**Kick-off: remotely driven carrier for supplies and casualties**

Rescue and supply teams need to send loads forward, and bring casualties back, over ground that is unsafe or too rough for a truck. We will build them a six-wheeled unmanned ground vehicle: electric, unarmed and driven by radio. Plan for 200 a year. It is a middle-priced product, and buyers will compare quotes.

**Load**
- 400 kg on an open deck no higher than 850 mm.
- One stretcher, 2.0 x 0.6 m, or loose crates of 400 x 300 x 250 mm. The sides must hold crates against a 1 kN push.

**Transport**
- At most 2.8 m long, 1.45 m wide and 2.3 m high.
- At most 1,350 kg empty, for the users' trailers.

**Driving**
- 8 km/h; 9.4 kW rated drive power in total.
- Climb 25° fully laden, and hold there without power.
- Turn on the spot, laden, on grass and gravel.
- 40 km on firm tracks per charge. Depot chargers give 60 V and 80 A; a full charge may take 8 hours.
- 175 mm of ground clearance under the hull; 500 mm of still water.
- Mud, rain and thrown stones are normal.

**Towing**
- A 50 mm ball to ISO 1103 that stands a rearward pull of 13.6 kN.
- Recovery points at both ends. A vehicle with a flat battery must be towable.

**Control and safety**
- The driver must see ahead by day and night, over the load as well.
- The users' flat satellite terminal (580 x 450 mm, 6 kg) needs open sky. A rod antenna goes with it.
- Emergency stops to ISO 13850 within reach on both sides. Loss of the radio link must stop the vehicle.

**Service**
- Batteries must come out without dismantling the vehicle's sides.

Processes and suppliers are open.

---

I size everything for the heaviest vehicle the brief allows: 1,350 + 400 = 1,750 kg, or 17.2 kN. On 25° that needs 7.3 kN, plus 1.2 kN for 8% rolling resistance. There is a second case, for the axles: half the weight on one wheel (8.6 kN) while it is dragged sideways at a grip of 0.8 (6.9 kN).

**Six wheels that don't steer**

Turning on the spot decides the layout. Steered end axles would need knuckles and jointed shafts and still couldn't pivot, so the vehicle skids round. The axles stand 770 mm apart on a 1,050 mm track. If the end wheels scrub purely sideways, a pivot needs 17.2 x 4/6 x 0.77 = 8.8 kN m times the grip.

I leave out suspension. At 8 km/h, low-pressure 25 x 10-12 tyres do the springing, and each axle can bolt rigidly to the hull. Swing arms would ride better, but each would need a pivot and a chain that follows it. Each tyre carries 292 kg on level ground and is rated for 450. In the second case above it carries 875 kg: its maker must clear that for 8 km/h, or a stronger tyre is needed.

Six wheel motors would sit in mud and water, and each could use only its own torque. I take one motor a side, with chains to the end axles, so the wheel with grip can have the whole side's torque. Each motor gives 4.7 kW and 28 N m. Through 60:1 at 90% that is 1,512 N m a side, or 9.5 kN in all; the 40 N m peak gives 13.6 kN. Rated torque climbs the slope. With 0.7 kN m more for rolling resistance, it pivots the vehicle up to a grip of 0.48, peak torque up to 0.73. The 636 mm tyres run at 8.0 km/h at 4,000 rpm, and slower once they squash, so the motors are cleared for 4,300.

The gear motors are bought complete and sit straight on splined middle axles, which saves a primary chain. Each is 478 mm long and the hull is 708 mm wide inside, so they can't lie end to end. One leans forward and one back by 34°, and they pass each other. Two ears, 160 mm either side of the axle, take 2,160 / 0.32 = 6.75 kN each.

**Axles and chains**

The wheel's middle plane lies at the outer bearing, so vertical load hardly bends the shaft. The side force does: 6.9 kN x 0.318 m = 2.2 kN m, or 134 MPa in the 55 mm shaft. Two 32011 X taper bearings stand back to back with 192 mm between their cones' backs. The outer one sees about 20 kN, against a static rating above 100 kN.

The worst chain case is one end wheel taking a side's whole peak torque. On a 21-tooth sprocket of 85 mm pitch radius that is 25 kN. A 16B-1 chain breaks at 60 kN. The inner bearing then sees 25 x 299 / 192 = 39 kN, about twice the outer one's 20 kN, but still well below its static rating. In the 47.45 mm neck beside the spline, that pull gives 222 MPa in bending and the torque 103 MPa in shear, together about 285 MPa. Quenched and tempered 42CrMo4 yields at 650 MPa; S355 would leave little margin. Fatigue at the neck's 3 mm radii has still to be worked out.

The housings are ductile iron, sand-cast round a core and then turned. At 1,200 a year a pattern pays, and casting gives flange and barrel in one piece. A cassette seal behind a stainless shield keeps mud out. Shafts are turned and hobbed, and their seats are ground after the flange is welded on. 42CrMo4 cracks if welded cold, so a preheated procedure has to be qualified first.

**A narrow tub under a wide deck**

A deck between the tyres would be under 800 mm wide, with drive and batteries still beneath it. I put it above them: 740 mm high and 1,240 mm wide. The tub is 6 mm S355, laser-cut, bent and welded; 200 a year doesn't pay for press tools. Ribs 8 mm thick flank every axle, and a 15 mm doubler holds its housing.

The deck is 3 mm S355 sheet on box tubes. With the whole payload spread over one end cover's 444 x 590 mm opening, the sheet sees about 140 MPa. The tow ball's pull acts 55 mm above the middle of a 100 x 16 mm plate: 748 N m, about 185 MPa with the direct tension.

Rails of 40 x 3 mm tube keep crates aboard. Their weakest place is the side foot: if a single foot takes the whole 1 kN push, 5 mm plate would see about 350 MPa, the yield limit of S355. The rails' feet are therefore 8 mm thick, which cuts that to about 137 MPa, and have M6 x 20 bolts.

The terminal and the camera must look over the load. A mast in the middle would stand where the stretcher lies, so a double tubular arch spans the deck, with about 960 mm free under its camera.

**Power, air and stopping**

Two 60 V, 230 Ah lithium iron phosphate packs hold 27.6 kWh. One pack of 200 kg would be hard to lift and would load one end, so one stands at each end of the drive bay. At full power they give about 10.8 kW (90 A for each motor) and 8.5 kW reaches the wheels; 2.3 kW stays in the hull. If two 120 mm fans move half their free flow, 350 m³/h, the air warms by about 20 K. Vents lie high over the wheels, behind splash hoods.

Spring brakes of 32 N m on the motors hold 12.1 kN at the ground, against the slope's 7.3 kN. For towing, a handle behind each tail flap frees one brake through a cable.

Each stop button has two channels to a safety relay, which removes torque, drops the contactors and sets the brakes. If the radio link is lost, the control board stops the vehicle through its own switches.

Arch cables run inside the rear hoop and the edge beams, and part at plugs there, so the arch lifts off. Steel guards cover the lamp leads in the wheel wells.

**Building and servicing it**

The hull is welded, tapped and painted. The middle sprockets and gear motors are lowered in and the axle units pushed in from outside, then come the end sprockets, idlers and chains. Batteries, electric shelves, deck, rails, arch and wheels follow. To change a pack, two covers, the bar between them and a shelf come off. The rails stay, because the end covers are cut round their feet. Air filters come out under the end covers, and the isolator passes through its hand hole.

**Check against the brief**

- **Deck: met.** It is 740 mm high where 850 is allowed, with 2,040 mm between the end feet for the stretcher.
- **Payload, 400 kg:** at rest the cover sees 140 MPa against a yield of 355; jolts are to be tested.
- **Side push, 1 kN:** to be tested; a push that lands on one side foot alone gives about 137 MPa in its 8 mm plate. Crates fit neither under the rails nor through the side gaps. Three ratchet straps, not in the model yet, must come with each vehicle and tie the stretcher to the rails' legs; how well they hold it is to be tested.
- **Closed ends: missed.** The ends are open, so loads there need lashing. A lift-out bar must close each end against 3.1 kN, the push of 400 kg when the vehicle brakes at a grip of 0.8. Its seats have to be worked out, and whether the rail ends and their feet can carry it.
- **Size: met.** 2,439 mm long, 1,300 mm over the hub caps, 2,018 mm high; the limits are 2,800, 1,450 and 2,300.
- **Mass: met.** My budget was 1,100 kg; the parts add up to about 1,190 kg, so I am over my own budget but under the limit of 1,350 kg.
- **Power: met,** 2 x 4.7 = 9.4 kW, as asked.
- **Speed:** reached down to a 296 mm tyre radius: 4,300 / 60 = 71.7 turns a minute x 1.86 m round the tyre = 133 m a minute, or 8.0 km/h. On the full diameter it is 8.6 km/h. Whether the laden tyres squash by less than those 22 mm is to be tested.
- **Slope and holding: met** where the ground gives a grip of 0.47: 9.5 kN of rated pull against 7.3 + 1.2 = 8.5 kN, and 12.1 kN of brake against 7.3 kN.
- **Pivot turn:** to be tested. Where grip passes 0.48 it draws on peak torque, and past 0.73 the motors would need more.
- **Range:** to be tested. At 8% rolling resistance and 75% efficiency, 27.6 kWh gives 54 km before radio, fans and reserve.
- **Charging: met,** 27.6 / 4.8 = 5.8 hours of the 8, which leaves 2.2 for the final taper.
- **Ground clearance:** 197 mm under the drain plugs on round tyres. Whether they squash by less than the 22 mm in hand when laden is to be tested. From lugs at the foot of the raked plates, the loose shackles would hang to about 150 mm and could snag. The lugs sit higher up, so the shackles end at about 198 mm.
- **Water:** the lowest vent edge is at 660 mm; the seals are to be tested.
- **Mud, rain and stones:** to be tested.
- **Tow ball:** the hitch plate stands the pull by calculation, with a nominal 233 MPa across its bolt hole against a yield of 355; its welds and the tail plate are to be tested. The ball's own rating must come from its maker. The ball sits 74 mm from the tail plate with about 130 mm free above it, so coupling fit is to be tested too.
- **Recovery and towing:** lugs at both ends and both brake releases are there; to be tested.
- **Driver's view:** cameras at the nose, all four corners and under the arch; to be tested. Without the rear two, reversing would be blind. They take the router's last free port and an eleventh one.
- **Terminal and antenna: met;** nothing stands above the terminal.
- **Stops:** one on each side; ISO 13850 and radio loss are to be tested. A separate radio stop is missed, and radio loss doesn't go through the safety relay. Such a stop must open both of the relay's channels, also when its link drops; how to reset it from afar has to be worked out.
- **Battery access: met.** The rear pack comes up under the arch, though, so it needs a low hoist that reaches in from the side or the tail.
- **Cost: not costed.** The parts have yet to be priced, and the total set against rival quotes.

The rigid axles are my largest compromise. How a casualty rides on them has to be tried early; if it is too rough, the stretcher needs a sprung frame.

The model that follows lacks the end bars, the straps and the radio stop. All three must be added and tested before release.

design.py (build123d, millimetres) builds the pieces and their assembly, and ends with product, the parts list, where each made piece names the folder of its shop programs. Its other words: bodies: what moves as one, the first standing still; joins: how the copies of a body hold; joints: a tree, each at 0 in the pose drawn; stops: copies that meet at the end of a range; couples: gears, screws, belts and cables; rolls: how it runs on the floor; cables: drawn only; order: each copy with the way it comes from, and how far; show: about six seconds of the product at work; along: threaded on before the wire is fixed; carries: the load of its use; yearly: how many are made in a year; spec: the ratings, loads, sizes and flows of such a product; drives: what moves each axis; tools: tool points with their payload. Part 1 of 5:

FILE: design.py
"""Six-wheeled electric carrier for supplies and stretchers, steered by skidding. x points to the tail, -y is the left side."""
import math

from build123d import *


def sin(angle):
    return math.sin(math.radians(angle))


def cos(angle):
    return math.cos(math.radians(angle))


def tan(angle):
    return math.tan(math.radians(angle))


def grid(xs, ys):
    return [(x, y) for x in xs for y in ys]


def both(*values):
    return [way * v for v in values for way in (-1, 1)]


def ring(diameter, count, start=0):
    return [(diameter / 2 * cos(start + 360 * k / count), diameter / 2 * sin(start + 360 * k / count)) for k in range(count)]


LEFT, RIGHT = -1, 1
CLEAR = {3: 3.4, 4: 4.5, 5: 5.5, 6: 6.6, 8: 9, 10: 11, 12: 13.5, 16: 17.5, 20: 21}  # ISO 273 clearance holes
CLINCH = {4: (5.4, 7.9, 2), 5: (6.4, 8.7, 2), 6: (8.7, 11, 4)}  # self-clinching nuts: hole, body, height
CLINCH_HOLE = {d: sizes[0] for d, sizes in CLINCH.items()}
PITCH = {3: 0.5, 4: 0.7, 5: 0.8, 6: 1, 8: 1.25, 10: 1.5, 12: 1.75, 16: 2, 20: 2.5}

# Wheels: tyre 25 x 10-12 on a 12 inch rim
WHEELBASE = 770
AXLES_X = (-WHEELBASE, 0, WHEELBASE)
TRACK = 1050
TYRE_D = 636
AXLE_Z = TYRE_D / 2
LUG_PAIRS = 14
RIM_D, BEAD_D, RIM_WIDTH = 338, 304, 190
RIM_DISC = 22
SPOKE_PAIRS = 6
STUD_CIRCLE, STUDS, STUD_SEAT = 137, 4, 14
WHEEL_ANGLES = (8, -4, 38)  # front, middle, rear

# Tub; its length runs to the end plates' inner faces, its width over the walls
PLATE, PLATE_R = 6, 8
TUB_HALF = 360
TUB_IN = TUB_HALF - PLATE
BELLY_Z = 200
FLOOR_Z = BELLY_Z + PLATE
FLOOR_END = 920
TUB_END, KNEE_Z, RAKE = 1104, 520, 20
HEEL_X = TUB_END - (KNEE_Z - FLOOR_Z) * tan(RAKE)
CREASE_Z, CREASE_HALF, CREASE_FLAT = 635, 290, 6
CREASE_X = TUB_END + (CREASE_Z - KNEE_Z) * tan(RAKE)
DRAINS, DRAIN_D = [(x, 0) for x in both(150)], 16
PORT_X, PORT_D = 947, 16
RIB_OFF, RIB_T, RIB_DEPTH = 84, 8, 45  # on both sides of each axle
RIBS_X = [x + dx for x in AXLES_X for dx in both(RIB_OFF)]
WALL_SCREWS = grid([x + dx for x in both(WHEELBASE / 2) for dx in both(14)], (490, 590))
BRACE_TOE = 912

# Cooling air enters over the end wheels, passes packs, controllers and gear motors, and leaves beside the motors; it also carries off a cell's gas
THIN_SHEET, THIN_R = 2, 2
VENT_SIZE, VENT_Z, INLETS_X, OUTLET_X = (130, 42), 681, both(WHEELBASE), 181
FILTER_SCREWS, FILTER_T = grid(both(72), [0]), 8
SPLASH_HOOD = (160, 62, 36)
FAN_BOX, FAN_Z, FAN_SIZE, FAN_T, FAN_MOUTH, FAN_SCREWS = (144, 138, 45), 652, 120, 38, 110, grid(both(52.5), both(52.5))

# Deck
DECK_Z, DECK_HALF, DECK_EDGE = 740, 620, 60
SKIN, SKIN_R = 3, 3
EDGE_BREAK = 0.3  # brushed on panels that are too large to tumble
FRAME_Z = DECK_Z - SKIN
GASKET, GASKET_SQUEEZED = 3, 2
GASKET_STOP_D, GASKET_HOLE = 12, 11.6  # steel rings that stick in the foam set its squeeze
SILL_Z, SILL_IN = FRAME_Z - GASKET_SQUEEZED, 295
CORNER_ANGLE = 25
SEAM_GAP, SEAM_SCREW = 1, 15
COVER_HALF, SILL_SCREW_Y = 335, 315
HATCH_SEAM, WING_SEAM, END_SEAM = 580, 490, 890
BARS_X = [0, *both(HATCH_SEAM)]
OUTRIGGERS_X = [0, *both(WING_SEAM, END_SEAM)]
BAR_SCREWS_Y = [80 * k for k in range(-3, 4)]
WING_SCREWS_Y = [390, 460, 530]
LEDGE_WIDTH, LEDGE_SCREW_X = 50, 1084
NOTCH_X, NOTCH_Y, NOTCH_SEAT = 1016, 258, 30  # the end covers are cut round the rails' feet, and lift out between them
LEDGE_SCREWS_Y = both(40, 120, 200)
SILL_SCREWS_X = {"long": (130, 300, 470), "end": (740, 870, 1000)}
CORNER_SCREW_X = 965
BAR_W, BAR_H, BOX_WALL, BOX_R = 60, 40, 6, 8
BAR_BOLT_Y, BAR_ACCESS_D = 272, 16
CLEAT_T, CLEAT_IN, CLEAT_W = 10, 255, 70
CLEAT_Z = SILL_Z - BAR_H - CLEAT_T
BEAM, BEAM_DRAIN_D = 50, 5
BEAM_Y, BEAM_Z = DECK_HALF - SKIN - BEAM / 2, FRAME_Z - BEAM / 2
BEAM_IN = BEAM_Y - BEAM / 2
COPE = 6  # the outriggers reach this far over the sill's bend
DUCT_D, DUCT_X, DUCT_Z = 25, -WING_SEAM, 708  # cable way through hoop, beam and outrigger
LINER_D, LINER_WALL, LINER_OUT = 24.9, 1.5, 2  # conduit of size 25, EN 60423, lines it and stands out of the steel at both ends
BEAM_SLOT, BEAM_SLOT_OFF = (140, 30), 50  # hand holes under the beam, one at each turn of its cables
BRACKET = 4
GUSSET_LENGTH = 279
LAMP_PLATE_X, LAMP_Z, LAMP_Y, CORNER_CAMERA_Y, LAMP_STUD = 975, 695, 530, 430, 12
LEAD_GUARD_X, LEAD_GUARD_Z = 910, 668
STRIP_T, STRIP_H, STRIP_Z, STRIP_BORE, STRIP_SINK = 15, 32, 717, 16, 10
SHORT_STRIP, SHORT_STRIP_X, LONG_STRIP, LONG_STRIP_X, STRIP_END = 190, 835, 372, -242, 20
TYPE_PLATE_X, TYPE_PLATE_Z, TYPE_PLATE_T = -561, 710, 2
TYPE_PLATE_HOLES = grid(both(37), both(12))

# Nose and tail fittings; on the raked plates, v runs up the slope from the heel
HOOD_HALF, HOOD_TIP, HOOD_Z, HOOD_CHIN, HOOD_LOW = 120, 1238, 738, 1205, 645
NOSE_CAMERA_X, NOSE_CAMERA_SCREWS = 1185, grid(both(15), both(30))
NOSE_PORT_V = 65
SKID_V, SKID_HALF = (115, 328), 352
SKID_SCREWS = grid((128, 315), (0, *both(100, 200, 338))) + grid([212], both(338))
BUMPER_OFF, BUMPER_SPLAY, BUMPER_LOW_V, BUMPER_LOW_HALF, BUMPER_FOOT_V, BUMPER_R = 74, 18, 100, 315, 40, 60
BUMPER_TOP_V, STUB_V, STUB_D = (410, 340), (350, 280), 32  # nose, tail
LUG_Y, LUG_T, LUG_OFF, SHACKLE_PIN = 250, 15, 30, 16
LUG_V, LUG_BASE = (82, 82), (-52, 22)  # the eye at nose and tail, so high that a hanging shackle clears the ground like the hull; the welded edge, from the eye
HITCH_Z, HITCH_T, HITCH_X, HITCH_CHEEK_Y, HITCH_CHEEK_T = 258, 16, 1117, 32, 8
FLAP_Y, FLAP_Z, FLAP_W, FLAP_H = 170, 646, 270, 132
FLAP_STOP_UP, FLAP_HINGE_Y, HINGE_DROP, HINGE_OFF, FLAP_SWING = 52, 85, 8, 10, 125
HINGE_Z = FLAP_Z - FLAP_H / 2 - HINGE_DROP
HINGE_LEAF, FORK_SCREWS, STRAP_SCREWS = 3, grid(both(14), [-22]), grid(both(14), [38])
LATCH_Z, LATCH_D, LATCH_FLATS, LATCH_LAP = 655, 22, 20, 8
HAND_HOLE, FLAP_SEAT = (240, 90), 9
SERVICE_X, SERVICE_Z, SERVICE_LOW, SERVICE_BORE, SERVICE_SCREWS = 1045, 635, 375, 58, grid(both(29), both(29))
RELEASE_Y, RELEASE_Z, RESET_Y, CONTROL_D = 95, 615, 250, 12  # brake release handles and reset button

# Rails and arch, on the tubes' axes
TUBE_D, TUBE_WALL, TUBE_R = 40, 3, 80
FOOT_T, FOOT_R = 5, 7.5
FOOT_Z = DECK_Z + FOOT_T
FOOT_GRIP = FOOT_T + SKIN + BOX_WALL
RAIL_FOOT_T, RAIL_FOOT_R, RAIL_FOOT_LIP = 8, 12, 45  # the rails' feet are thicker than the arch's: one may take a whole side push
RAIL_FOOT_Z = DECK_Z + RAIL_FOOT_T
BEAM_LINER_L, HOOP_LINER_L = [steel + 2 * LINER_OUT for steel in (BEAM_IN + BOX_WALL - TUB_IN, FOOT_GRIP)]
RAIL_Y, RAIL_Z = 590, 928
RAIL_TURN_X, RAIL_CORNER, RAIL_END = 900, (1015, 370), (1078, 322)
FRONT_RAIL_X, POST_X, POST_D = 45, 690, 38
NOTCH_EAR = 10  # a notched tube ends this far short of the other's axis
FOOT_HALF, FOOT_BOLT, FOOT_IN, FOOT_LIP = 48, 36, 560, 28
END_FOOT_BOLTS = [(1034, SILL_SCREW_Y), (LEDGE_SCREW_X, 276)]
SIDE_FEET_X = (-POST_X, FRONT_RAIL_X, POST_X)
ARCH_LEAN, HOOP_GAP = 16.5, 180
ARCH_FRONT_X, ARCH_REAR_X, ARCH_KNEE_Z = 194, 531, 1050
SHOULDER_Z, ARCH_Z, ARCH_TOP_HALF = 1600, 1830, 370
SPLICE_Z, SLEEVE_D, SLEEVE_WALL, SLEEVE_L = 1178, 45, 2.4, 210  # each hoop butts on its legs in the middle of a welded sleeve of drawn tube, with 0.2 of play
ARCH_FOOT_SPAN, ARCH_BOLTS_X = (114, 600), (135, 380, 580)
WEB_Y, WEB_Z = 600, 790
STOP_X, STOP_W, STOP_Z, STOP_CABLE_Y, STOP_SCREWS_Z = 305, 72, 778, 585, (22, 77)
STOP_DEPTH, STOP_H, STOP_NECK = 66, 94, 10
STOP_HOLE = 20  # passes the plug of the button's lead
GUARD_W, GUARD_DEPTH, GUARD_TOP = 84, 72, 893
ANTENNA_X, ANTENNA_Z, ANTENNA_SCREWS = 525, 1540, both(20)
HOOP_PORTS_Y, HOOP_PORT_D, COAX_PORT_Z = (-200, 130), 12, 1400
TOP_Z = ARCH_Z + TUBE_D / 2 + SKIN
TOP_HALF, SOCKETS_X, SOCKET_D = 315, (-38, 0, 38), 12
DOME_D, DOME_BASE_H, DOME_SCREWS = 120, 55, ring(80, 3)
DOME_BALL_D, DOME_BALL_AT, DOME_DIP, DOME_FACE, DOME_WINDOW_D = 92, (-10, 0, -104), 15, 33, 58
PANEL_X, PANEL_Z, PANEL_SIZE, PANEL_POST_X, PANEL_POST_Y = 625, 1990, (450, 580, 25), 210, 270
PANEL_RAIL_T, PANEL_RAIL_H, PANEL_PAD_H, PANEL_RAIL_SCREWS_X = 20, 15, 27, (545, 640)
MOUNT_H = 32
PANEL_POST_H = PANEL_Z - TOP_Z - PANEL_PAD_H - MOUNT_H

# Axle unit; stations along the axle are measured from the middle of the vehicle
CUP_PRESS = 0.03
JOURNAL, CUP_D, BEARING_T, CUP_B = 55, 90, 23, 17.5  # taper roller bearing 32011 X
SHIM_D, SHIM_T = 68, 1  # DIN 988
SEAL_LAND, SEAL_D, SEAL_W, CASSETTE_W = 65, 95, 10, 13  # DIN 3760 inside, cassette seal outside
SHIELD_D, SHIELD_T, SHIELD_GAP, SHIELD_PRESS = 100, 4, 1, 0.06
SPIGOT, SPIGOT_PLAY, HOUSING_CIRCLE, HOUSING_BOLTS = 110, 0.2, 150, 6
DOUBLER_D, DOUBLER_T, DOUBLER_LEAD = 190, 15, 1
HOUSING_IN, HOUSING_OUT, HOUSING_D, HOUSING_CORE, HOUSING_FLANGE_D, HOUSING_FLANGE_T = 320, 548, 110, 80, 180, 16
HOUSING_SEAT = TUB_HALF + DOUBLER_T
O_RING_AT, O_RING_CORD, O_GROOVE_D, O_GROOVE_W = 367, 3, 105.2, 4
NIPPLE_ANGLE, NIPPLE_TAP = 30, 9
INNER_CONE, OUTER_CONE = 333, 525  # the cones' backs
LAND_END, COLLAR_D = HOUSING_OUT - SHIELD_GAP, 73
WHEEL_FACE, FLANGE_D, FLANGE_T, FLANGE_PILOT, FLANGE_WAIST = 600, 170, 19, 55, 104
SPLINE_MODULE, SPLINE_TEETH, SPLINE_SHIFT, SPLINE_ANGLE, SPLINE_PLAY, HOB_RUN_OUT = 1.5, 34, 0.15, 25, 0.04, 18  # full-depth teeth, as a gear hob cuts them; the hubs are broached to suit
SPLINE_TIP, SPLINE_ROOT = [SPLINE_MODULE * (SPLINE_TEETH + 2 * SPLINE_SHIFT + k) for k in (2, -2.5)]
HUB_D, HUB_L, STACK_OUT = 75, 50, 318
END_STACK, MIDDLE_STACK = STACK_OUT - 2 * HUB_L, 50  # where the nut bears
AXLE_THREAD, AXLE_PITCH, AXLE_NUT_H, AXLE_TIP = 45, 1.5, 12, 14

# Chains to the end axles, ISO 606 16B-1 with sealing rings
CHAIN_PITCH, ROLLER_D, CHAIN_PIN, PIN_L, LINK_H, TOOTH_W = 25.4, 15.88, 8.28, 39.1, 21, 16.2
AXLE_TEETH, IDLER_TEETH, AXLE_LINKS = 21, 17, 82
CHAIN_PLANES = [STACK_OUT - (k + 1) * HUB_L + TOOTH_W / 2 for k in range(2)]  # 11 between the chains and 13 to ribs and brackets, for a connecting link 5.4 wider
IDLER_RISE, IDLER_WIDTH, IDLER_PLATE = 93.9, 26, 12
IDLER_UP, IDLER_DOWN = 8, 60  # takes up a whole pitch of wear
IDLER_BLOCK, IDLER_BLOCK_TOP = (44, 97, 20), 75
JACK_Z, JACK_T, JACK_W, JACK_L = 500, 15, 50, 100
WEAR_STRIP, WEAR_RAMP, WEAR_SCREWS_X = (510, 40, 10), 45, (-150, 0, 150)
BULKHEAD_X, CHAIN_WAY_Y, CHAIN_WAY_Z = 270, 190, 425
CABLE_SLOT, CABLE_SLOTS = (120, 44, 10), [(0, 635), (-180, 665), (180, 665)]

# Gear motors, which sit on the middle axles; stations from the middle of the vehicle
GEAR_PAIRS, GEAR_LEAN = [(84, 21), (64, 16), (45, 12)], 34  # pitch radii of wheel and pinion, from the axle to the motor
GEAR_REACH = [sum(map(sum, GEAR_PAIRS[:k])) for k in range(4)]
GEAR_AXES = [(-reach * sin(GEAR_LEAN), reach * cos(GEAR_LEAN)) for reach in GEAR_REACH]
RATIO = math.prod(wheel / pinion for wheel, pinion in GEAR_PAIRS)
CASE_IN, CASE_OUT, CASE_R, CASE_WALL = 56, 196, 96, 8
EAR_X, EAR_IN, EAR_OUT, TORQUE_LUG_T = 160, 150, 186, 15
WASHER_T = 3  # ISO 7089 M16 and M20
MOTOR_BACK, BRAKE_BACK, ENCODER_BACK, COWL_BACK = -124, -186, -206, -260
BRAKE_LEAD, LEVER_AT, ENCODER_LEAD, FAN_LEAD, LEAD_R = -138, -165, -196, -230, 100
LEVER_R, LEVER_SWING, ABUTMENT_X = 135, 18, 70
RELEASE_PULL = round(LEVER_R * math.radians(LEVER_SWING))
PHASES_Y, PHASE_UP, PHASE_OUT = (-24, 0, 24), 116, 60
MOTOR_X, MOTOR_Z = -GEAR_AXES[-1][0], AXLE_Z + GEAR_AXES[-1][1]
MOTOR_RATED, MOTOR_PEAK, EFFICIENCY = 28, 40, 0.9  # N m
MOTOR_WATTS, MOTOR_RPM = 4700, 4300  # full torque to 1600 rpm, and full power from there with a weakened field

# Battery bays and electrics; the front bay is the rear one turned half round
BEARER_T, BEARER_W = 15, 40
BAY_X, BATTERY_SIZE, BATTERY_FOOT = 595, (530, 370, 260), 6
BATTERY_BOLTS = grid(both(283), both(140))
TRAY_Z, TRAY_HALF, TRAY_LENGTH = FLOOR_Z + BEARER_T + THIN_SHEET, 195, 606
POLE_X, POLE_Y, POLE_Z = 355, 150, 507
SHELF_Z, SHELF_T, SHELF_HALF, SHELF_SPAN = 500, 8, TRAY_HALF + THIN_SHEET, (390, 890)
SHELF_TOP = SHELF_Z + SHELF_T
TABS_X, TAB_W, TAB_END = (520, 860), 60, 236  # between them the chain ways are open from above
SHELF_SCREWS = grid(TABS_X, both(220))
UNIT_FOOT = 6
CONTROLLER_AT, CONTROLLER_FEET = (500, 0), grid(both(90), both(65))
FUSE_AT, FUSE_FEET = (515, 172), grid(both(98), [0])
MINUS_BAR_AT, PLUS_BAR_AT, BUS_FEET = (650, 0), (710, -20), grid([0], both(125))
CONTACTOR_AT, CHARGE_CONTACTOR_AT, CONTACTOR_FEET = (810, 100), (810, -150), grid(both(42), [0])
SMALL_FUSE_AT, SMALL_FUSE_FEET = (820, -50), grid([0], both(45))
CONVERTER_AT, CONVERTER_FEET = (500, 148), grid(both(80), both(30))
SAFETY_AT, SAFETY_FEET = (645, 120), grid([0], both(64))
ROUTER_AT, ROUTER_FEET = (770, 115), grid(both(55), both(70))
BOX_AT, BOX_FEET = (770, -85), grid(both(50), both(99))
BOX_SIZE, BOX_SHELL, BOARD_Z, GLAND_Z = (140, 180, 55), 3, 12, 19
LID_SCREWS = grid(both(63), both(83))
BOARD_SIZE, BOARD_HOLES, TERMINALS_Y = (100, 150, 1.6), grid(both(44), both(13, 69)), (-52, -26, 0, 26, 52)

UP = (Align.CENTER, Align.CENTER, Align.MIN)
DOWN = (Align.CENTER, Align.CENTER, Align.MAX)
CENTRE = [(0, 0)]
SLOPE = Plane((HEEL_X, 0, FLOOR_Z), x_dir=(sin(RAKE), 0, cos(RAKE)), z_dir=(cos(RAKE), 0, -sin(RAKE)))  # inner face of a raked plate
BROW_LEAN = math.degrees(math.atan2(CREASE_X - TUB_END, FRAME_Z - CREASE_Z))
BROW = Plane((CREASE_X, 0, CREASE_Z), x_dir=(-sin(BROW_LEAN), 0, cos(BROW_LEAN)), z_dir=(cos(BROW_LEAN), 0, sin(BROW_LEAN)))  # the nose above its crease
FACET_LAP, ROOT_GAP = 3, 0.35  # the facet laps over the wall's corner, and the gusset is butt-welded to it
FACET_RUN = Vector(CREASE_X - CREASE_FLAT * sin(RAKE) - TUB_END, CREASE_HALF - TUB_HALF)


def corner_x(y):
    """Where the deck's cut corner lies at y."""
    return TUB_END - (abs(y) - TUB_HALF) * tan(CORNER_ANGLE)


def hoop_x(z, rear=False):
    return ARCH_FRONT_X + (z - FOOT_Z) * tan(ARCH_LEAN) + HOOP_GAP * rear


TOP_X = hoop_x(ARCH_Z) + HOOP_GAP / 2
REAR_LEG_LEAN = math.degrees(math.atan2(ARCH_REAR_X - hoop_x(ARCH_KNEE_Z, True), ARCH_KNEE_Z - FOOT_Z))


def outline(points, plane=Plane.XY):
    with BuildSketch(plane) as sketch:
        Polygon(*points, align=None)
    return sketch.sketch


def turned(points):
    """Half section of a round piece from (diameter, z) points."""
    return outline([(d / 2, z) for d, z in points], Plane.XZ)


def symmetric(points):
    """Completes an outline from its half at positive first coordinates."""
    return [*points, *[(-a, b) for a, b in reversed(points)]]


def folded(points, thickness, radius, plane):
    """Section of a bent sheet: one face runs through the points, and the metal lies to its left."""
    near = [Vector(p) for p in points]
    ways = [(b - a).normalized() for a, b in zip(near, near[1:])]
    normals = [Vector(-w.Y, w.X) for w in ways]
    far = [p + (m + n) * thickness / (1 + m.dot(n)) for p, m, n in zip(near, normals[:1] + normals, normals + normals[-1:])]
    with BuildSketch(plane) as section:
        Polygon(*[(p.X, p.Y) for p in near + far[::-1]], align=None)
        for k in range(1, len(near) - 1):
            inner, outer = (far[k], near[k]) if ways[k - 1].cross(ways[k]).Z > 0 else (near[k], far[k])
            fillet(section.vertices().sort_by_distance(inner)[0], radius)
            fillet(section.vertices().sort_by_distance(outer)[0], radius + thickness)
    return section.sketch


def box_section(width, height, wall, plane):
    with BuildSketch(plane) as section:
        RectangleRounded(width, height, BOX_R)
        RectangleRounded(width - 2 * wall, height - 2 * wall, BOX_R - wall, mode=Mode.SUBTRACT)
    return section.sketch


def holes(plane, points, diameter, depth):
    """Drills the piece in hand from the plane, against its normal."""
    if points:
        with Locations(*[plane.location * Pos(*p) for p in points]):
            Cylinder(diameter / 2, depth, align=DOWN, mode=Mode.SUBTRACT)


def level(z):
    return Plane.XY.offset(z)


def flank(y):
    """The upright plane at y with coordinates (x, z), facing left."""
    return Plane.XZ.offset(-y)


def flat(points, thickness, corner=0, bores=(), windows=()):
    """A flat plate from its outline, with (diameter, places) of holes and outlines of windows."""
    with BuildPart() as plate:
        with BuildSketch() as blank:
            Polygon(*points, align=None)
            for window in windows:
                Polygon(*window, align=None, mode=Mode.SUBTRACT)
            if corner:
                fillet(blank.vertices(), corner)
        extrude(amount=thickness, dir=(0, 0, 1))
        for diameter, places in bores:
            holes(level(thickness), places, diameter, thickness)
    return plate.part


def brushed(sheet, thickness, edge):
    """The sheet with the cut edges of its outline and windows broken on both faces; with edge = 0, as the laser leaves it."""
    with BuildPart() as panel:
        add(sheet)
        rims = [face for face in panel.faces() if any(abs(line.length - thickness) < 0.01 for line in face.edges().filter_by(GeomType.LINE))]
        borders = [line for face in rims for line in face.edges()]
        if edge:
            chamfer([line for line in borders if borders.count(line) == 1 and not line.is_closed and abs(line.length - thickness) > 0.01], edge)
    return panel.part


def span(x0, x1, y0, y1):
    return [(x0, y0), (x1, y0), (x1, y1), (x0, y1)]


def centred(width, height):
    return span(-width / 2, width / 2, -height / 2, height / 2)


def around(centre, points):
    return [(centre[0] + x, centre[1] + y) for x, y in points]


def pan(size, rims):
    """A tray of thin sheet that opens toward +z; rims: the directions of the sides that are folded up."""
    width, height, depth = size
    bend = THIN_SHEET + THIN_R
    with BuildPart() as sheet:
        Box(width - 2 * bend, height - 2 * bend, THIN_SHEET, align=UP)
        for angle in rims:
            half, run = (height / 2, width / 2) if angle % 180 else (width / 2, height / 2)
            upright = Plane((0, 0, 0), x_dir=(cos(angle), sin(angle), 0), z_dir=(sin(angle), -cos(angle), 0))
            extrude(folded([(half - 2 * bend, 0), (half, 0), (half, depth)], THIN_SHEET, THIN_R, upright), run - bend - 1, both=True)
    return sheet.part


# ---------------------------------------------------------------- hull

CHAIN_MIDDLES = [(end * WHEELBASE / 2, -y) for end, y in zip((1, -1), CHAIN_PLANES)]  # of the left chains, in plan
WEAR_SCREWS = [(way * (x + dx), way * y) for way in (1, -1) for x, y in CHAIN_MIDDLES for dx in WEAR_SCREWS_X]
VENTS = grid([*INLETS_X, OUTLET_X], [VENT_Z])


def make_floor(edge=EDGE_BREAK):
    return brushed(flat(centred(2 * FLOOR_END, 2 * TUB_HALF), PLATE, bores=[(DRAIN_D, DRAINS), (6, WEAR_SCREWS)]), PLATE, edge)


def make_side_wall():
    with BuildPart() as wall:
        extrude(folded([(TUB_HALF, FLOOR_Z), (TUB_HALF, SILL_Z), (SILL_IN, SILL_Z)], PLATE, PLATE_R, Plane.YZ), TUB_END, both=True)
        with BuildSketch(Plane.XZ) as profile:
            Polygon(*symmetric([(HEEL_X, FLOOR_Z), (TUB_END, KNEE_Z), (TUB_END, DECK_Z)]), align=None)
            fillet(profile.vertices().filter_by_position(Axis.Y, FLOOR_Z - 1, KNEE_Z + 1), PLATE_R)
        extrude(amount=2 * TUB_HALF, both=True, mode=Mode.INTERSECT)
        holes(flank(TUB_IN), grid(AXLES_X, [AXLE_Z]), SPIGOT + 4, PLATE)
        holes(flank(TUB_IN), grid(both(DUCT_X), [DUCT_Z]), DUCT_D, PLATE)
        holes(flank(TUB_IN), grid(both(PORT_X), [LAMP_Z]), PORT_D, PLATE)
        holes(flank(TUB_IN), WALL_SCREWS + [p for inlet in VENTS[:2] for p in around(inlet, FILTER_SCREWS)], 6, PLATE)
        with BuildSketch(flank(TUB_IN)):
            with Locations(*VENTS):
                RectangleRounded(*VENT_SIZE, 8)
        extrude(amount=-PLATE, mode=Mode.SUBTRACT)
        holes(level(SILL_Z), grid(both(*sum(SILL_SCREWS_X.values(), ()), END_FOOT_BOLTS[0][0]), [SILL_SCREW_Y]), 6, PLATE)
    return wall.part


def make_wall_rib():
    """Leads an axle's tilting moment into floor and sill."""
    edge, top, corner = TUB_IN - RIB_DEPTH, SILL_Z - PLATE, PLATE_R + 2
    return flat([(edge, FLOOR_Z), (TUB_IN, FLOOR_Z), (TUB_IN, top - corner), (TUB_IN - corner, top), (edge, top)], RIB_T)


def make_splash_hood():
    """Shields a vent from the tyre; air passes over its rim, and water leaves by its open corners."""
    return pan(SPLASH_HOOD, (0, 180, 270))


def make_fan_box():
    with BuildPart() as box:
        add(pan(FAN_BOX, (0, 90, 180, 270)))
        holes(level(THIN_SHEET), [(0, 0)], FAN_MOUTH, THIN_SHEET)
        holes(level(THIN_SHEET), FAN_SCREWS, CLINCH_HOLE[4], THIN_SHEET)
    return box.part


def make_lead_guard():
    """Closes the way of the lamp and camera leads against stones from the tyre."""
    with BuildPart() as guard:
        section = [(LEAD_GUARD_X, FRAME_Z - BEAM), (LEAD_GUARD_X, LEAD_GUARD_Z), (LAMP_PLATE_X, LEAD_GUARD_Z)]
        extrude(folded(section, THIN_SHEET, THIN_R, Plane.XZ), (BEAM_IN - TUB_HALF) / 2, both=True)
    return guard.part


BRACE_RISE = HITCH_Z + HITCH_T / 2 - FLOOR_Z
BRACE_RUN = Vector(HEEL_X + BRACE_RISE * tan(RAKE) - BRACE_TOE, 0, BRACE_RISE)


def make_heel_brace():
    """Closes the heel to a box that takes the pull of tow lugs and hitch."""
    return flat(span(0, BRACE_RUN.length, -TUB_IN, TUB_IN), BRACKET, bores=[(10, grid([12], both(CHAIN_WAY_Y)))])  # vented


def make_nose_plate(edge=EDGE_BREAK):
    knee, crease = [(z - FLOOR_Z) / cos(RAKE) for z in (KNEE_Z, CREASE_Z)]
    brow = (FRAME_Z - CREASE_Z) / cos(BROW_LEAN)
    with BuildPart() as nose:
        section = [(TUB_END, FRAME_Z), (CREASE_X, CREASE_Z), (HEEL_X, FLOOR_Z), (FLOOR_END, FLOOR_Z)]
        extrude(folded(section, PLATE, PLATE_R, Plane.XZ), TUB_HALF, both=True)
        for side in (LEFT, RIGHT):  # the facets close these two notches
            wall, waist = side * TUB_HALF, side * CREASE_HALF
            extrude(outline([(knee, wall), (crease - CREASE_FLAT, waist), (crease + 3, waist), (crease + 3, wall)], SLOPE), 2 * PLATE, both=True, mode=Mode.SUBTRACT)
            extrude(outline([(brow, wall), (CREASE_FLAT, waist), (-3, waist), (-3, wall)], BROW), 2 * PLATE, both=True, mode=Mode.SUBTRACT)
        holes(BROW.offset(PLATE), [(NOSE_PORT_V, 0)], PORT_D, PLATE)
        holes(SLOPE.offset(PLATE), SKID_SCREWS, 6, PLATE)
    return brushed(nose.part, PLATE, edge)


def make_skid_plate(edge=EDGE_BREAK):
    return brushed(flat(span(*SKID_V, -SKID_HALF, SKID_HALF), THIN_SHEET, 4, [(CLEAR[6], SKID_SCREWS)]), THIN_SHEET, edge)


def make_nose_facet():
    low, high = CREASE_Z - CREASE_FLAT * cos(RAKE), CREASE_Z + CREASE_FLAT * cos(BROW_LEAN)
    heel, top = KNEE_Z + 1, FRAME_Z - 1
    return flat([(-FACET_LAP, heel), (ROOT_GAP, heel), (FACET_RUN.length, low), (FACET_RUN.length, high), (ROOT_GAP, top), (-FACET_LAP, top)], PLATE)


def make_tail_plate(edge=EDGE_BREAK):
    face = Plane.YZ.offset(TUB_END + PLATE)
    with BuildPart() as tail:
        section = [(TUB_END, DECK_Z), (TUB_END, KNEE_Z), (HEEL_X, FLOOR_Z), (FLOOR_END, FLOOR_Z)]
        extrude(folded(section, PLATE, PLATE_R, Plane.XZ), TUB_HALF, both=True)
        with BuildSketch(face):
            with Locations(*grid(both(FLAP_Y), [SERVICE_Z])):
                RectangleRounded(*HAND_HOLE, 10)
        extrude(amount=-PLATE, mode=Mode.SUBTRACT)
        holes(face, [p for y in both(FLAP_Y) for dy in both(FLAP_HINGE_Y) for p in around((y + dy, HINGE_Z), FORK_SCREWS)], 5, PLATE)
    return brushed(tail.part, PLATE, edge)


def make_bulkhead():
    under_sill = SILL_Z - PLATE
    half = [(CHAIN_WAY_Y, FLOOR_Z), (CHAIN_WAY_Y, CHAIN_WAY_Z), (TUB_IN, CHAIN_WAY_Z), (TUB_IN, under_sill - 14), (TUB_IN - 14, under_sill),
            (SILL_IN - 5, under_sill), (SILL_IN - 5, FRAME_Z)]
    with BuildPart() as bulkhead:  # its top carries the long cover
        with BuildSketch():
            Polygon(*symmetric(half), align=None)
            with Locations(*CABLE_SLOTS):
                RectangleRounded(*CABLE_SLOT, mode=Mode.SUBTRACT)
        extrude(amount=BRACKET)
    return bulkhead.part


def make_torque_lug():
    """Takes one ear of a gear motor; the two ears pull against each other, and leave the axle free of the load."""
    nose, top = EAR_X - 26, AXLE_Z + 26
    return flat([(BULKHEAD_X, FLOOR_Z), (BULKHEAD_X, AXLE_Z - 8), (EAR_X + 16, top), (nose + 16, top), (nose, top - 16), (nose, AXLE_Z - 18), (EAR_X + 40, FLOOR_Z)], TORQUE_LUG_T,
                bores=[(16, [(EAR_X, AXLE_Z)])])


def make_jack_block():
    """Its screw presses an idler down, and holds it against the chain's thrust."""
    return flat(span(-JACK_W / 2, JACK_W / 2, -14, IDLER_BLOCK[2] / 2 + IDLER_PLATE), JACK_T, 3, [(12, [(0, 0)])])


def make_idler_bracket():
    root, tip = BULKHEAD_X + BRACKET, WHEELBASE / 2 + 35
    with BuildPart() as bracket:
        with BuildSketch():
            Polygon((root + 40, FLOOR_Z), (tip, FLOOR_Z), (tip, JACK_Z), (root, JACK_Z), (root, CHAIN_WAY_Z), (root + 40, CHAIN_WAY_Z - 40), align=None)
            with Locations((WHEELBASE / 2, AXLE_Z + IDLER_RISE + (IDLER_UP - IDLER_DOWN) / 2)):
                SlotCenterToCenter(IDLER_UP + IDLER_DOWN, CLEAR[20], rotation=90, mode=Mode.SUBTRACT)
        extrude(amount=IDLER_PLATE)
    return bracket.part


def make_battery_bearer():
    return flat(centred(BEARER_W, 2 * TRAY_HALF), BEARER_T, 3, [(10, [(0, y) for _, y in BATTERY_BOLTS[:2]])])


def make_axle_doubler():
    with BuildPart() as doubler:
        Cylinder(DOUBLER_D / 2, DOUBLER_T, align=UP)
        Hole(SPIGOT / 2)
        chamfer(doubler.edges().filter_by(GeomType.CIRCLE).group_by(SortBy.RADIUS)[0], DOUBLER_LEAD)
        holes(level(DOUBLER_T), ring(HOUSING_CIRCLE, HOUSING_BOLTS), 12, DOUBLER_T)  # the wall closes them
    return doubler.part


SILL_BEND_R = PLATE_R + PLATE
SILL_BEND = (-SILL_BEND_R, SILL_Z - SILL_BEND_R - BEAM_Z)  # its centre, from the root of an outrigger


def make_outrigger():
    with BuildPart() as outrigger:
        extrude(box_section(BAR_W, BEAM, BOX_WALL, flank(-COPE)), BEAM_IN - TUB_HALF + COPE, dir=(0, 1, 0))
        with BuildSketch(Plane.YZ):  # coped to the wall; over the bend a groove is left, which is welded flush
            with Locations(SILL_BEND):
                Circle(SILL_BEND_R)
                Rectangle(2 * SILL_BEND_R, BEAM, align=(Align.CENTER, Align.MAX))
        extrude(amount=BAR_W, both=True, mode=Mode.SUBTRACT)
        holes(level(BEAM / 2), grid(both(SEAM_SCREW), [y - TUB_HALF for y in WING_SCREWS_Y]), 6, BOX_WALL)
        holes(level(BOX_WALL - BEAM / 2), [(0, 15)], BEAM_DRAIN_D, BOX_WALL)
    return outrigger.part


FOOT_BOLTS_X = [x + dx for x in SIDE_FEET_X for dx in both(FOOT_BOLT)]
STRIPS = [(x, SHORT_STRIP) for x in both(SHORT_STRIP_X)] + [(LONG_STRIP_X, LONG_STRIP)]
STRIP_SCREWS_X = [x + k * (length / 2 - STRIP_END) for x, length in STRIPS for k in (-1, 0, 1)]
TYPE_PLATE_SCREWS = around((TYPE_PLATE_X, TYPE_PLATE_Z), TYPE_PLATE_HOLES)
BEAM_SLOTS_X = [DUCT_X + BEAM_SLOT_OFF, STOP_X - BEAM_SLOT_OFF, ARCH_REAR_X - BEAM_SLOT_OFF]
CORNER_SCREWS = grid(both(CORNER_SCREW_X), [RAIL_Y])


def edge_beam(side):
    inner, outer = BEAM_IN, BEAM_IN + BEAM
    with BuildPart() as beam:  # drawn on the right
        extrude(box_section(BEAM, BEAM, BOX_WALL, Plane((0, BEAM_Y, BEAM_Z), x_dir=(0, 1, 0), z_dir=(1, 0, 0))), TUB_END, both=True)
        extrude(outline(symmetric([(corner_x(y), y) for y in (inner - 1, outer + 1)])), DECK_Z, mode=Mode.INTERSECT)
        holes(level(FRAME_Z), grid([*FOOT_BOLTS_X, *ARCH_BOLTS_X], [RAIL_Y]) + CORNER_SCREWS, 6, BOX_WALL)
        holes(level(FRAME_Z - BEAM + BOX_WALL), grid(both(WHEELBASE), [BEAM_Y]), BEAM_DRAIN_D, BOX_WALL)
        with BuildSketch(level(FRAME_Z - BEAM)):
            with Locations(*grid(BEAM_SLOTS_X, [BEAM_Y])):
                SlotOverall(*BEAM_SLOT)
        extrude(amount=BOX_WALL, mode=Mode.SUBTRACT)
        holes(level(FRAME_Z), [(ARCH_REAR_X, RAIL_Y)], DUCT_D, BOX_WALL)
        holes(level(FRAME_Z), [(STOP_X, STOP_CABLE_Y)], STOP_HOLE, BOX_WALL)
        holes(flank(inner), [(DUCT_X, DUCT_Z)], DUCT_D, BOX_WALL)
        holes(flank(outer - BOX_WALL), grid(STRIP_SCREWS_X, [STRIP_Z]), 6, BOX_WALL)
        if side == LEFT:
            holes(flank(outer - BOX_WALL), TYPE_PLATE_SCREWS, 4, BOX_WALL)
            mirror(about=Plane.XZ, mode=Mode.REPLACE)
    return beam.part


def make_left_edge_beam():
    return edge_beam(LEFT)


def make_right_edge_beam():
    return edge_beam(RIGHT)


def make_front_gusset():
    root = FACET_LAP + ROOT_GAP
    return flat([(root, KNEE_Z + 2), (100, 535), (150, 648), (GUSSET_LENGTH, DECK_Z - DECK_EDGE), (GUSSET_LENGTH, DECK_Z), (root, DECK_Z)], BRACKET, 2,
                windows=[[(22, 638), (235, 684), (235, 722), (22, 722)], [(22, 545), (86, 553), (124, 640), (22, 618)]])


def make_rear_gusset():
    return flat([(0, KNEE_Z + 2), (25, KNEE_Z + 2), (25, 612), (GUSSET_LENGTH, DECK_Z - DECK_EDGE), (GUSSET_LENGTH, DECK_Z), (0, DECK_Z)], BRACKET, 2,
                windows=[[(25, 632), (235, 688), (235, 722), (25, 722)]])


def make_lamp_plate():
    return flat([(TUB_HALF, LAMP_Z - 50), (BEAM_IN, LEAD_GUARD_Z), (BEAM_IN, FRAME_Z), (TUB_HALF, FRAME_Z)], BRACKET,
                bores=[(LAMP_STUD + 0.5, grid((LAMP_Y, CORNER_CAMERA_Y), [LAMP_Z]))])


def ledge(end):
    """Its ears carry the gasket round the cover's notches."""
    x, y = END_FOOT_BOLTS[1]
    edge, ear_x, ear_y = TUB_END - LEDGE_WIDTH, NOTCH_X - NOTCH_SEAT, NOTCH_Y - NOTCH_SEAT
    half = [(edge, ear_y), (ear_x, ear_y), (ear_x, SILL_IN), (end, SILL_IN)]
    return flat([(a, -b) for a, b in half[::-1]] + half, PLATE, bores=[(6, grid([x], LEDGE_SCREWS_Y + both(y)))])


def make_foot_pad():
    """Fills an end cover's notch, so that the rail stays on when the cover comes off."""
    return flat(span(NOTCH_X + SEAM_GAP, TUB_END, NOTCH_Y + SEAM_GAP, COVER_HALF), DECK_Z - SILL_Z, bores=[(CLEAR[6], END_FOOT_BOLTS)])


def make_nose_ledge():
    return ledge(TUB_END + GASKET_SQUEEZED * tan(BROW_LEAN))


def make_tail_ledge():
    return ledge(TUB_END)


def make_bar_cleat():
    return flat(span(-CLEAT_W / 2, CLEAT_W / 2, CLEAT_IN, TUB_IN), CLEAT_T, bores=[(8, [(0, BAR_BOLT_Y)])])


def make_camera_hood():
    def brow_x(z):
        return CREASE_X - (z - CREASE_Z) * tan(BROW_LEAN) + PLATE / cos(BROW_LEAN)

    bend = HOOD_Z - SKIN - SKIN_R
    with BuildPart() as hood:
        section = [(HOOD_HALF, HOOD_LOW), (HOOD_HALF, HOOD_Z), (-HOOD_HALF, HOOD_Z), (-HOOD_HALF, HOOD_LOW)]
        extrude(folded(section, SKIN, SKIN_R, Plane.YZ), HOOD_TIP)
        cheek = [(brow_x(HOOD_LOW), HOOD_LOW), (HOOD_CHIN, HOOD_LOW), (HOOD_TIP, bend), (HOOD_TIP, DECK_Z), (brow_x(bend), DECK_Z), (brow_x(bend), bend)]
        extrude(outline(cheek, Plane.XZ), TUB_HALF, both=True, mode=Mode.INTERSECT)
        holes(level(HOOD_Z), around((NOSE_CAMERA_X, 0), NOSE_CAMERA_SCREWS), CLEAR[5], SKIN)
    return hood.part


def make_service_panel():
    """Walls off the hand holes from the chains and packs."""
    places, low, top = grid(both(FLAP_Y), [0]), SERVICE_LOW - SERVICE_Z, SILL_Z - PLATE - 1 - SERVICE_Z
    return flat(symmetric([(TUB_IN, low), (TUB_IN, top - PLATE_R), (TUB_IN - PLATE_R, top)]), SKIN,
                bores=[(SERVICE_BORE, places), (CLINCH_HOLE[6], [p for at in places for p in around(at, SERVICE_SCREWS)]),
                       (CONTROL_D, [*grid(both(RELEASE_Y), [RELEASE_Z - SERVICE_Z]), (RESET_Y, 0)])])


LATCHES = grid(both(FLAP_HINGE_Y), [LATCH_Z - FLAP_Z])
FLAP_SCREWS = [p for y in both(FLAP_HINGE_Y) for p in around((y, HINGE_Z - FLAP_Z), STRAP_SCREWS)]


def latch_section(play=0):
    with BuildSketch() as section:
        Circle(LATCH_D / 2 + play)
        Rectangle(LATCH_FLATS + 2 * play, 2 * LATCH_D, mode=Mode.INTERSECT)
    return section.sketch


def make_tail_flap():
    with BuildPart() as flap:
        add(flat(centred(FLAP_W, FLAP_H), SKIN, 8, [(CLINCH_HOLE[5], FLAP_SCREWS)]))
        with BuildSketch():
            with Locations(*LATCHES):
                add(latch_section(0.2))
        extrude(amount=SKIN, mode=Mode.SUBTRACT)
    return flap.part


def make_flap_gasket():
    wide, high = [size / 2 + FLAP_SEAT for size in HAND_HOLE]
    stop, tab = FLAP_Z + FLAP_STOP_UP - SERVICE_Z, GASKET_STOP_D
    return flat(symmetric([(wide, -high), (wide, high), (tab, high), (tab, stop + tab)]), GASKET, 4, [(GASKET_HOLE, [(0, stop)])], [centred(*HAND_HOLE)])


def make_tow_lug():
    with BuildPart() as lug:
        with BuildSketch() as blank:
            Polygon((LUG_BASE[0], 0), (LUG_BASE[1], 0), (LUG_BASE[1], LUG_OFF + 24), (-19, LUG_OFF + 24), align=None)
            fillet(blank.vertices().group_by(Axis.Y)[-1], 22)
            with Locations((0, LUG_OFF)):
                Circle(SHACKLE_PIN / 2 + 0.5, mode=Mode.SUBTRACT)
        extrude(amount=LUG_T)
    return lug.part


def slope_x(z):
    """Outer face of a raked plate at height z."""
    return HEEL_X + (z - FLOOR_Z) * tan(RAKE) + PLATE / cos(RAKE)


def make_hitch_cheek():
    low = FLOOR_Z + 8
    return flat([(slope_x(low), low), (slope_x(low) + 30, low), (HITCH_X - 30, HITCH_Z - 10), (HITCH_X - 30, HITCH_Z), (slope_x(HITCH_Z), HITCH_Z)], HITCH_CHEEK_T)


def make_hitch_plate():
    with BuildPart() as plate:
        with BuildSketch() as blank:
            Polygon(*span(slope_x(HITCH_Z + HITCH_T), HITCH_X + 35, -50, 50), align=None)
            fillet(blank.vertices().group_by(Axis.X)[-1], 30)
        extrude(amount=HITCH_T)
        holes(level(HITCH_T), [(HITCH_X, 0)], CLEAR[20], HITCH_T)
    return plate.part


# ---------------------------------------------------------------- tubes


def run_on(path, feet):
    """The path lengthened at each slanted foot, by the stock that is trimmed off there."""
    points = [Vector(p) for p in path]
    for end, before in ((0, 1), (-1, -2))[:feet]:
        way = (points[end] - points[before]).normalized()
        points[end] += way * (TUBE_D / 2 + 1) * math.hypot(way.X, way.Y) / -way.Z
    return points

def bent_tube(path, radius=TUBE_R, feet=2):
    """A tube bent along the path. feet: how many of its ends, from the first, are trimmed level; the others are square."""
    with BuildPart() as tube:
        with BuildLine() as axis:
            FilletPolyline(*run_on(path, feet), radius=radius)
        line = axis.wire()
        with BuildSketch(Plane(line @ 0, z_dir=line % 0)):
            Circle(TUBE_D / 2)
            Circle(TUBE_D / 2 - TUBE_WALL, mode=Mode.SUBTRACT)
        sweep(path=line)
        if feet:
            split(bisect_by=level(path[0][2]))
    return tube.part


def rail_path(end, side):
    """end: -1 for a front rail, 1 for a rear one."""
    start = POST_X if end > 0 else FRONT_RAIL_X
    corners = [(start, RAIL_Y, RAIL_FOOT_Z), (start, RAIL_Y, RAIL_Z), (end * RAIL_TURN_X, RAIL_Y, RAIL_Z),
               (end * RAIL_CORNER[0], RAIL_CORNER[1], RAIL_Z), (end * RAIL_END[0], RAIL_END[1], RAIL_FOOT_Z)]
    return [(x, side * y, z) for x, y, z in corners]


def hoop_path(rear):
    half = [(hoop_x(z, rear), y, z) for y, z in ((RAIL_Y, SPLICE_Z), (RAIL_Y, SHOULDER_Z), (ARCH_TOP_HALF, ARCH_Z))]
    return [(x, -y, z) for x, y, z in half] + half[::-1]


REAR_LEG_PATH = [(ARCH_REAR_X, 0, FOOT_Z), *[(hoop_x(z, True), 0, z) for z in (ARCH_KNEE_Z, SPLICE_Z)]]
FRONT_LEG_L = (SPLICE_Z - FOOT_Z) / cos(ARCH_LEAN)


def bumper_half(v):
    """Half width of the bumper's legs at v."""
    return BUMPER_LOW_HALF - (v - BUMPER_LOW_V) * tan(BUMPER_SPLAY)


def bumper_path(top):
    leg = [(BUMPER_FOOT_V, BUMPER_LOW_HALF, 0), (BUMPER_LOW_V, BUMPER_LOW_HALF, BUMPER_OFF), (top, bumper_half(top), BUMPER_OFF)]
    return [(v, -u, w) for v, u, w in leg] + leg[::-1]


def make_front_bumper():
    return bent_tube(bumper_path(BUMPER_TOP_V[0]), BUMPER_R)


def make_rear_bumper():
    return bent_tube(bumper_path(BUMPER_TOP_V[1]), BUMPER_R)


def make_left_front_rail():
    return bent_tube(rail_path(-1, LEFT))


def make_right_front_rail():
    return bent_tube(rail_path(-1, RIGHT))


def make_left_rear_rail():
    return bent_tube(rail_path(1, LEFT))


def make_right_rear_rail():
    return bent_tube(rail_path(1, RIGHT))


def make_front_hoop():
    return bent_tube(hoop_path(False), feet=0)


def make_front_leg():
    with BuildPart() as leg:
        with Locations((0, 0, FRONT_LEG_L)):
            Cylinder(TUBE_D / 2, FRONT_LEG_L + TUBE_D, align=DOWN)
        Hole(TUBE_D / 2 - TUBE_WALL)
        split(bisect_by=Plane.XY.rotated((0, -ARCH_LEAN, 0)))  # mitred to stand on its foot
    return leg.part


def make_rear_leg():
    return bent_tube(REAR_LEG_PATH, feet=1)


def make_arch_sleeve():
    with BuildPart() as sleeve:
        Cylinder(SLEEVE_D / 2, SLEEVE_L)
        Hole(SLEEVE_D / 2 - SLEEVE_WALL)
    return sleeve.part


HOOP_PORTS = [Plane(Vector(hoop_x(z, True), y, z) + way * TUBE_D / 2, z_dir=way) for y, z, way in
              [(y, ARCH_Z, Vector(-1, 0, 0)) for y in HOOP_PORTS_Y] + [(y, COAX_PORT_Z, Vector(-cos(ARCH_LEAN), 0, sin(ARCH_LEAN))) for y in both(RAIL_Y)]]


def make_rear_hoop():
    with BuildPart() as hoop:
        add(bent_tube(hoop_path(True), feet=0))
        for port in HOOP_PORTS:  # cables enter here
            holes(port, [(0, 0)], HOOP_PORT_D, TUBE_D / 2)
    return hoop.part


def notched_tube(diameter, reach):
    """A straight tube that stands on z = 0 and is notched for a rail along x at the height reach."""
    with BuildPart() as tube:
        Cylinder(diameter / 2, reach - NOTCH_EAR - (POST_D - diameter) / 2, align=UP)
        Hole(diameter / 2 - TUBE_WALL)
        with Locations((0, 0, reach)):
            Cylinder(TUBE_D / 2, 2 * diameter, rotation=(0, 90, 0), mode=Mode.SUBTRACT)
    return tube.part


def make_rail_post():
    return notched_tube(POST_D, RAIL_Z - RAIL_FOOT_Z)


def make_bumper_stub():
    return notched_tube(STUB_D, BUMPER_OFF)


# ---------------------------------------------------------------- deck


def make_deck_bar():
    with BuildPart() as bar:  # comes out to free the batteries
        extrude(box_section(BAR_W, BAR_H, BOX_WALL, Plane.XZ), SILL_IN - 2, both=True)
        holes(level(BAR_H / 2), grid(both(SEAM_SCREW), BAR_SCREWS_Y), 6, BOX_WALL)
        holes(level(BAR_H / 2), grid([0], both(BAR_BOLT_Y)), BAR_ACCESS_D, BOX_WALL)
        holes(level(BOX_WALL - BAR_H / 2), grid([0], both(BAR_BOLT_Y)), CLEAR[8], BOX_WALL)
    return bar.part


def cover_screws(kind, *rows):
    return grid(rows, BAR_SCREWS_Y) + grid(SILL_SCREWS_X[kind], both(SILL_SCREW_Y))


LONG_COVER_SCREWS = cover_screws("long", SEAM_SCREW, HATCH_SEAM - SEAM_SCREW)
END_COVER_SCREWS = cover_screws("end", HATCH_SEAM + SEAM_SCREW) + grid([LEDGE_SCREW_X], LEDGE_SCREWS_Y)
COVER_SCREWS = LONG_COVER_SCREWS + END_COVER_SCREWS


def long_outline(inset):
    return span(inset, HATCH_SEAM - inset, -COVER_HALF, COVER_HALF)


def notched(start, edge, notch_x, notch_y, end):
    half = [(start, edge), (notch_x, edge), (notch_x, notch_y), (end, notch_y)]
    return [(x, -y) for x, y in half] + half[::-1]


def end_outline(inset):
    return notched(HATCH_SEAM + inset, COVER_HALF, NOTCH_X, NOTCH_Y, TUB_END - inset)


def make_long_cover(edge=EDGE_BREAK):
    return brushed(flat(long_outline(SEAM_GAP / 2), SKIN, 2, [(CLEAR[6], LONG_COVER_SCREWS)]), SKIN, edge)


def make_end_cover(edge=EDGE_BREAK):
    return brushed(flat(end_outline(SEAM_GAP / 2), SKIN, 2, [(CLEAR[6], END_COVER_SCREWS)]), SKIN, edge)


def make_long_gasket():
    """Stuck to its cover; under each seam it butts against the next one."""
    opening = span(BAR_W / 2, HATCH_SEAM - BAR_W / 2, -SILL_IN, SILL_IN)
    return flat(long_outline(0), GASKET, 0, [(GASKET_HOLE, LONG_COVER_SCREWS)], [opening])


def make_end_gasket():
    opening = notched(HATCH_SEAM + BAR_W / 2, SILL_IN, NOTCH_X - NOTCH_SEAT, NOTCH_Y - NOTCH_SEAT, TUB_END - LEDGE_WIDTH)
    return flat(end_outline(0), GASKET, 0, [(GASKET_HOLE, END_COVER_SCREWS)], [opening])


WING_SCREWS = grid([x + dx for x in OUTRIGGERS_X for dx in both(SEAM_SCREW)], WING_SCREWS_Y)


def wing(x0, x1, side):
    """Deck skin over the wheels from x0 to x1, folded down over the edge beam; drawn on the right."""
    def within(points):
        return [p for p in points if x0 < p[0] < x1]

    inner, bend = COVER_HALF + SEAM_GAP, DECK_HALF - SKIN - SKIN_R
    start, end = x0 + SEAM_GAP / 2, x1 - SEAM_GAP / 2
    with BuildPart() as panel:
        section = [(DECK_HALF, DECK_Z - DECK_EDGE), (DECK_HALF, DECK_Z), (inner, DECK_Z)]
        extrude(folded(section, SKIN, SKIN_R, Plane.YZ.offset(start)), end - start)
        if x1 == TUB_END:
            tip = corner_x(bend) - SEAM_GAP / 2
            extrude(outline([(end, TUB_HALF), (end, DECK_HALF), (tip, DECK_HALF), (tip, bend)]), DECK_Z, mode=Mode.SUBTRACT)
        holes(level(DECK_Z), within(WING_SCREWS + CORNER_SCREWS), CLEAR[6], SKIN)
        holes(level(DECK_Z), within(grid([*FOOT_BOLTS_X, *ARCH_BOLTS_X], [RAIL_Y])), CLEAR[6], SKIN)
        holes(level(DECK_Z), within([(ARCH_REAR_X, RAIL_Y)]), DUCT_D + 1, SKIN)
        holes(level(DECK_Z), within([(STOP_X, STOP_CABLE_Y)]), STOP_HOLE, SKIN)
        holes(flank(DECK_HALF - SKIN), within(grid(STRIP_SCREWS_X, [STRIP_Z])), CLEAR[6], SKIN)
        if side == LEFT:
            holes(flank(DECK_HALF - SKIN), within(TYPE_PLATE_SCREWS), CLEAR[4], SKIN)
            mirror(about=Plane.XZ, mode=Mode.REPLACE)
    return panel.part


def make_left_front_wing(edge=EDGE_BREAK):
    return brushed(wing(-END_SEAM, -WING_SEAM, LEFT), SKIN, edge)


def make_right_front_wing(edge=EDGE_BREAK):
    return brushed(wing(-END_SEAM, -WING_SEAM, RIGHT), SKIN, edge)


def make_left_middle_wing(edge=EDGE_BREAK):
    return brushed(wing(-WING_SEAM, WING_SEAM, LEFT), SKIN, edge)


def make_right_middle_wing(edge=EDGE_BREAK):
    return brushed(wing(-WING_SEAM, WING_SEAM, RIGHT), SKIN, edge)


def make_left_rear_wing(edge=EDGE_BREAK):
    return brushed(wing(WING_SEAM, END_SEAM, LEFT), SKIN, edge)


def make_right_rear_wing(edge=EDGE_BREAK):
    return brushed(wing(WING_SEAM, END_SEAM, RIGHT), SKIN, edge)


def make_left_corner_wing():
    return wing(END_SEAM, TUB_END, LEFT)


def make_right_corner_wing():
    return wing(END_SEAM, TUB_END, RIGHT)


def strip_screws(length):
    return [(k * (length / 2 - STRIP_END), 0) for k in (-1, 0, 1)]


def edge_strip(length, slot):
    with BuildPart() as strip:
        with BuildSketch():
            RectangleRounded(length, STRIP_H, 5)
            with GridLocations(length / 2 - STRIP_END, 0, 2, 1):
                RectangleRounded(slot, 12, 5, mode=Mode.SUBTRACT)
        extrude(amount=STRIP_T)
        with Locations(*[(x, y, STRIP_T) for x, y in strip_screws(length)]):
            CounterBoreHole(CLEAR[6] / 2, STRIP_BORE / 2, STRIP_SINK)
    return strip.part


def make_short_strip():
    return edge_strip(SHORT_STRIP, 32)


def make_long_strip(edge=EDGE_BREAK):
    return brushed(edge_strip(LONG_STRIP, 58), STRIP_T, edge)


def make_type_plate():
    return flat(centred(88, 48), TYPE_PLATE_T, 4, [(CLEAR[4], TYPE_PLATE_HOLES)])


# ---------------------------------------------------------------- feet and arch


def foot_section(x, thick=FOOT_T, radius=FOOT_R, drop=FOOT_LIP):
    lip = DECK_HALF + radius - SKIN - SKIN_R  # clears the deck's bend
    return folded([(FOOT_IN, DECK_Z), (lip, DECK_Z), (lip, DECK_Z + thick - drop)], thick, radius, Plane.YZ.offset(x))


def make_side_foot():
    with BuildPart() as foot:
        extrude(foot_section(0, RAIL_FOOT_T, RAIL_FOOT_R, RAIL_FOOT_LIP), FOOT_HALF, both=True)
        holes(level(RAIL_FOOT_Z), grid(both(FOOT_BOLT), [RAIL_Y]), CLEAR[6], RAIL_FOOT_T)
        holes(level(RAIL_FOOT_Z), [(0, RAIL_Y)], 5.5, RAIL_FOOT_T)  # vents the tube
    return foot.part


def make_end_foot():
    return flat([(1020, 295), (1065, 262), (TUB_END - 2, 262), (TUB_END - 2, 356), (1020, 356)], RAIL_FOOT_T, 6, [(CLEAR[6], END_FOOT_BOLTS)])


def arch_foot(side):
    with BuildPart() as foot:
        extrude(foot_section(ARCH_FOOT_SPAN[0]), ARCH_FOOT_SPAN[1] - ARCH_FOOT_SPAN[0])
        holes(level(FOOT_Z), grid(ARCH_BOLTS_X, [RAIL_Y]), CLEAR[6], FOOT_T)
        holes(level(FOOT_Z), [(ARCH_REAR_X, RAIL_Y)], DUCT_D + 1, FOOT_T)
        holes(level(FOOT_Z), [(STOP_X, STOP_CABLE_Y)], STOP_HOLE, FOOT_T)
        holes(level(FOOT_Z), [(ARCH_FRONT_X, RAIL_Y)], 5.5, FOOT_T)  # vents the hoop
        if side == LEFT:
            mirror(about=Plane.XZ, mode=Mode.REPLACE)
    return foot.part


def make_left_arch_foot(edge=EDGE_BREAK):
    return brushed(arch_foot(LEFT), FOOT_T, edge)


def make_right_arch_foot(edge=EDGE_BREAK):
    return brushed(arch_foot(RIGHT), FOOT_T, edge)
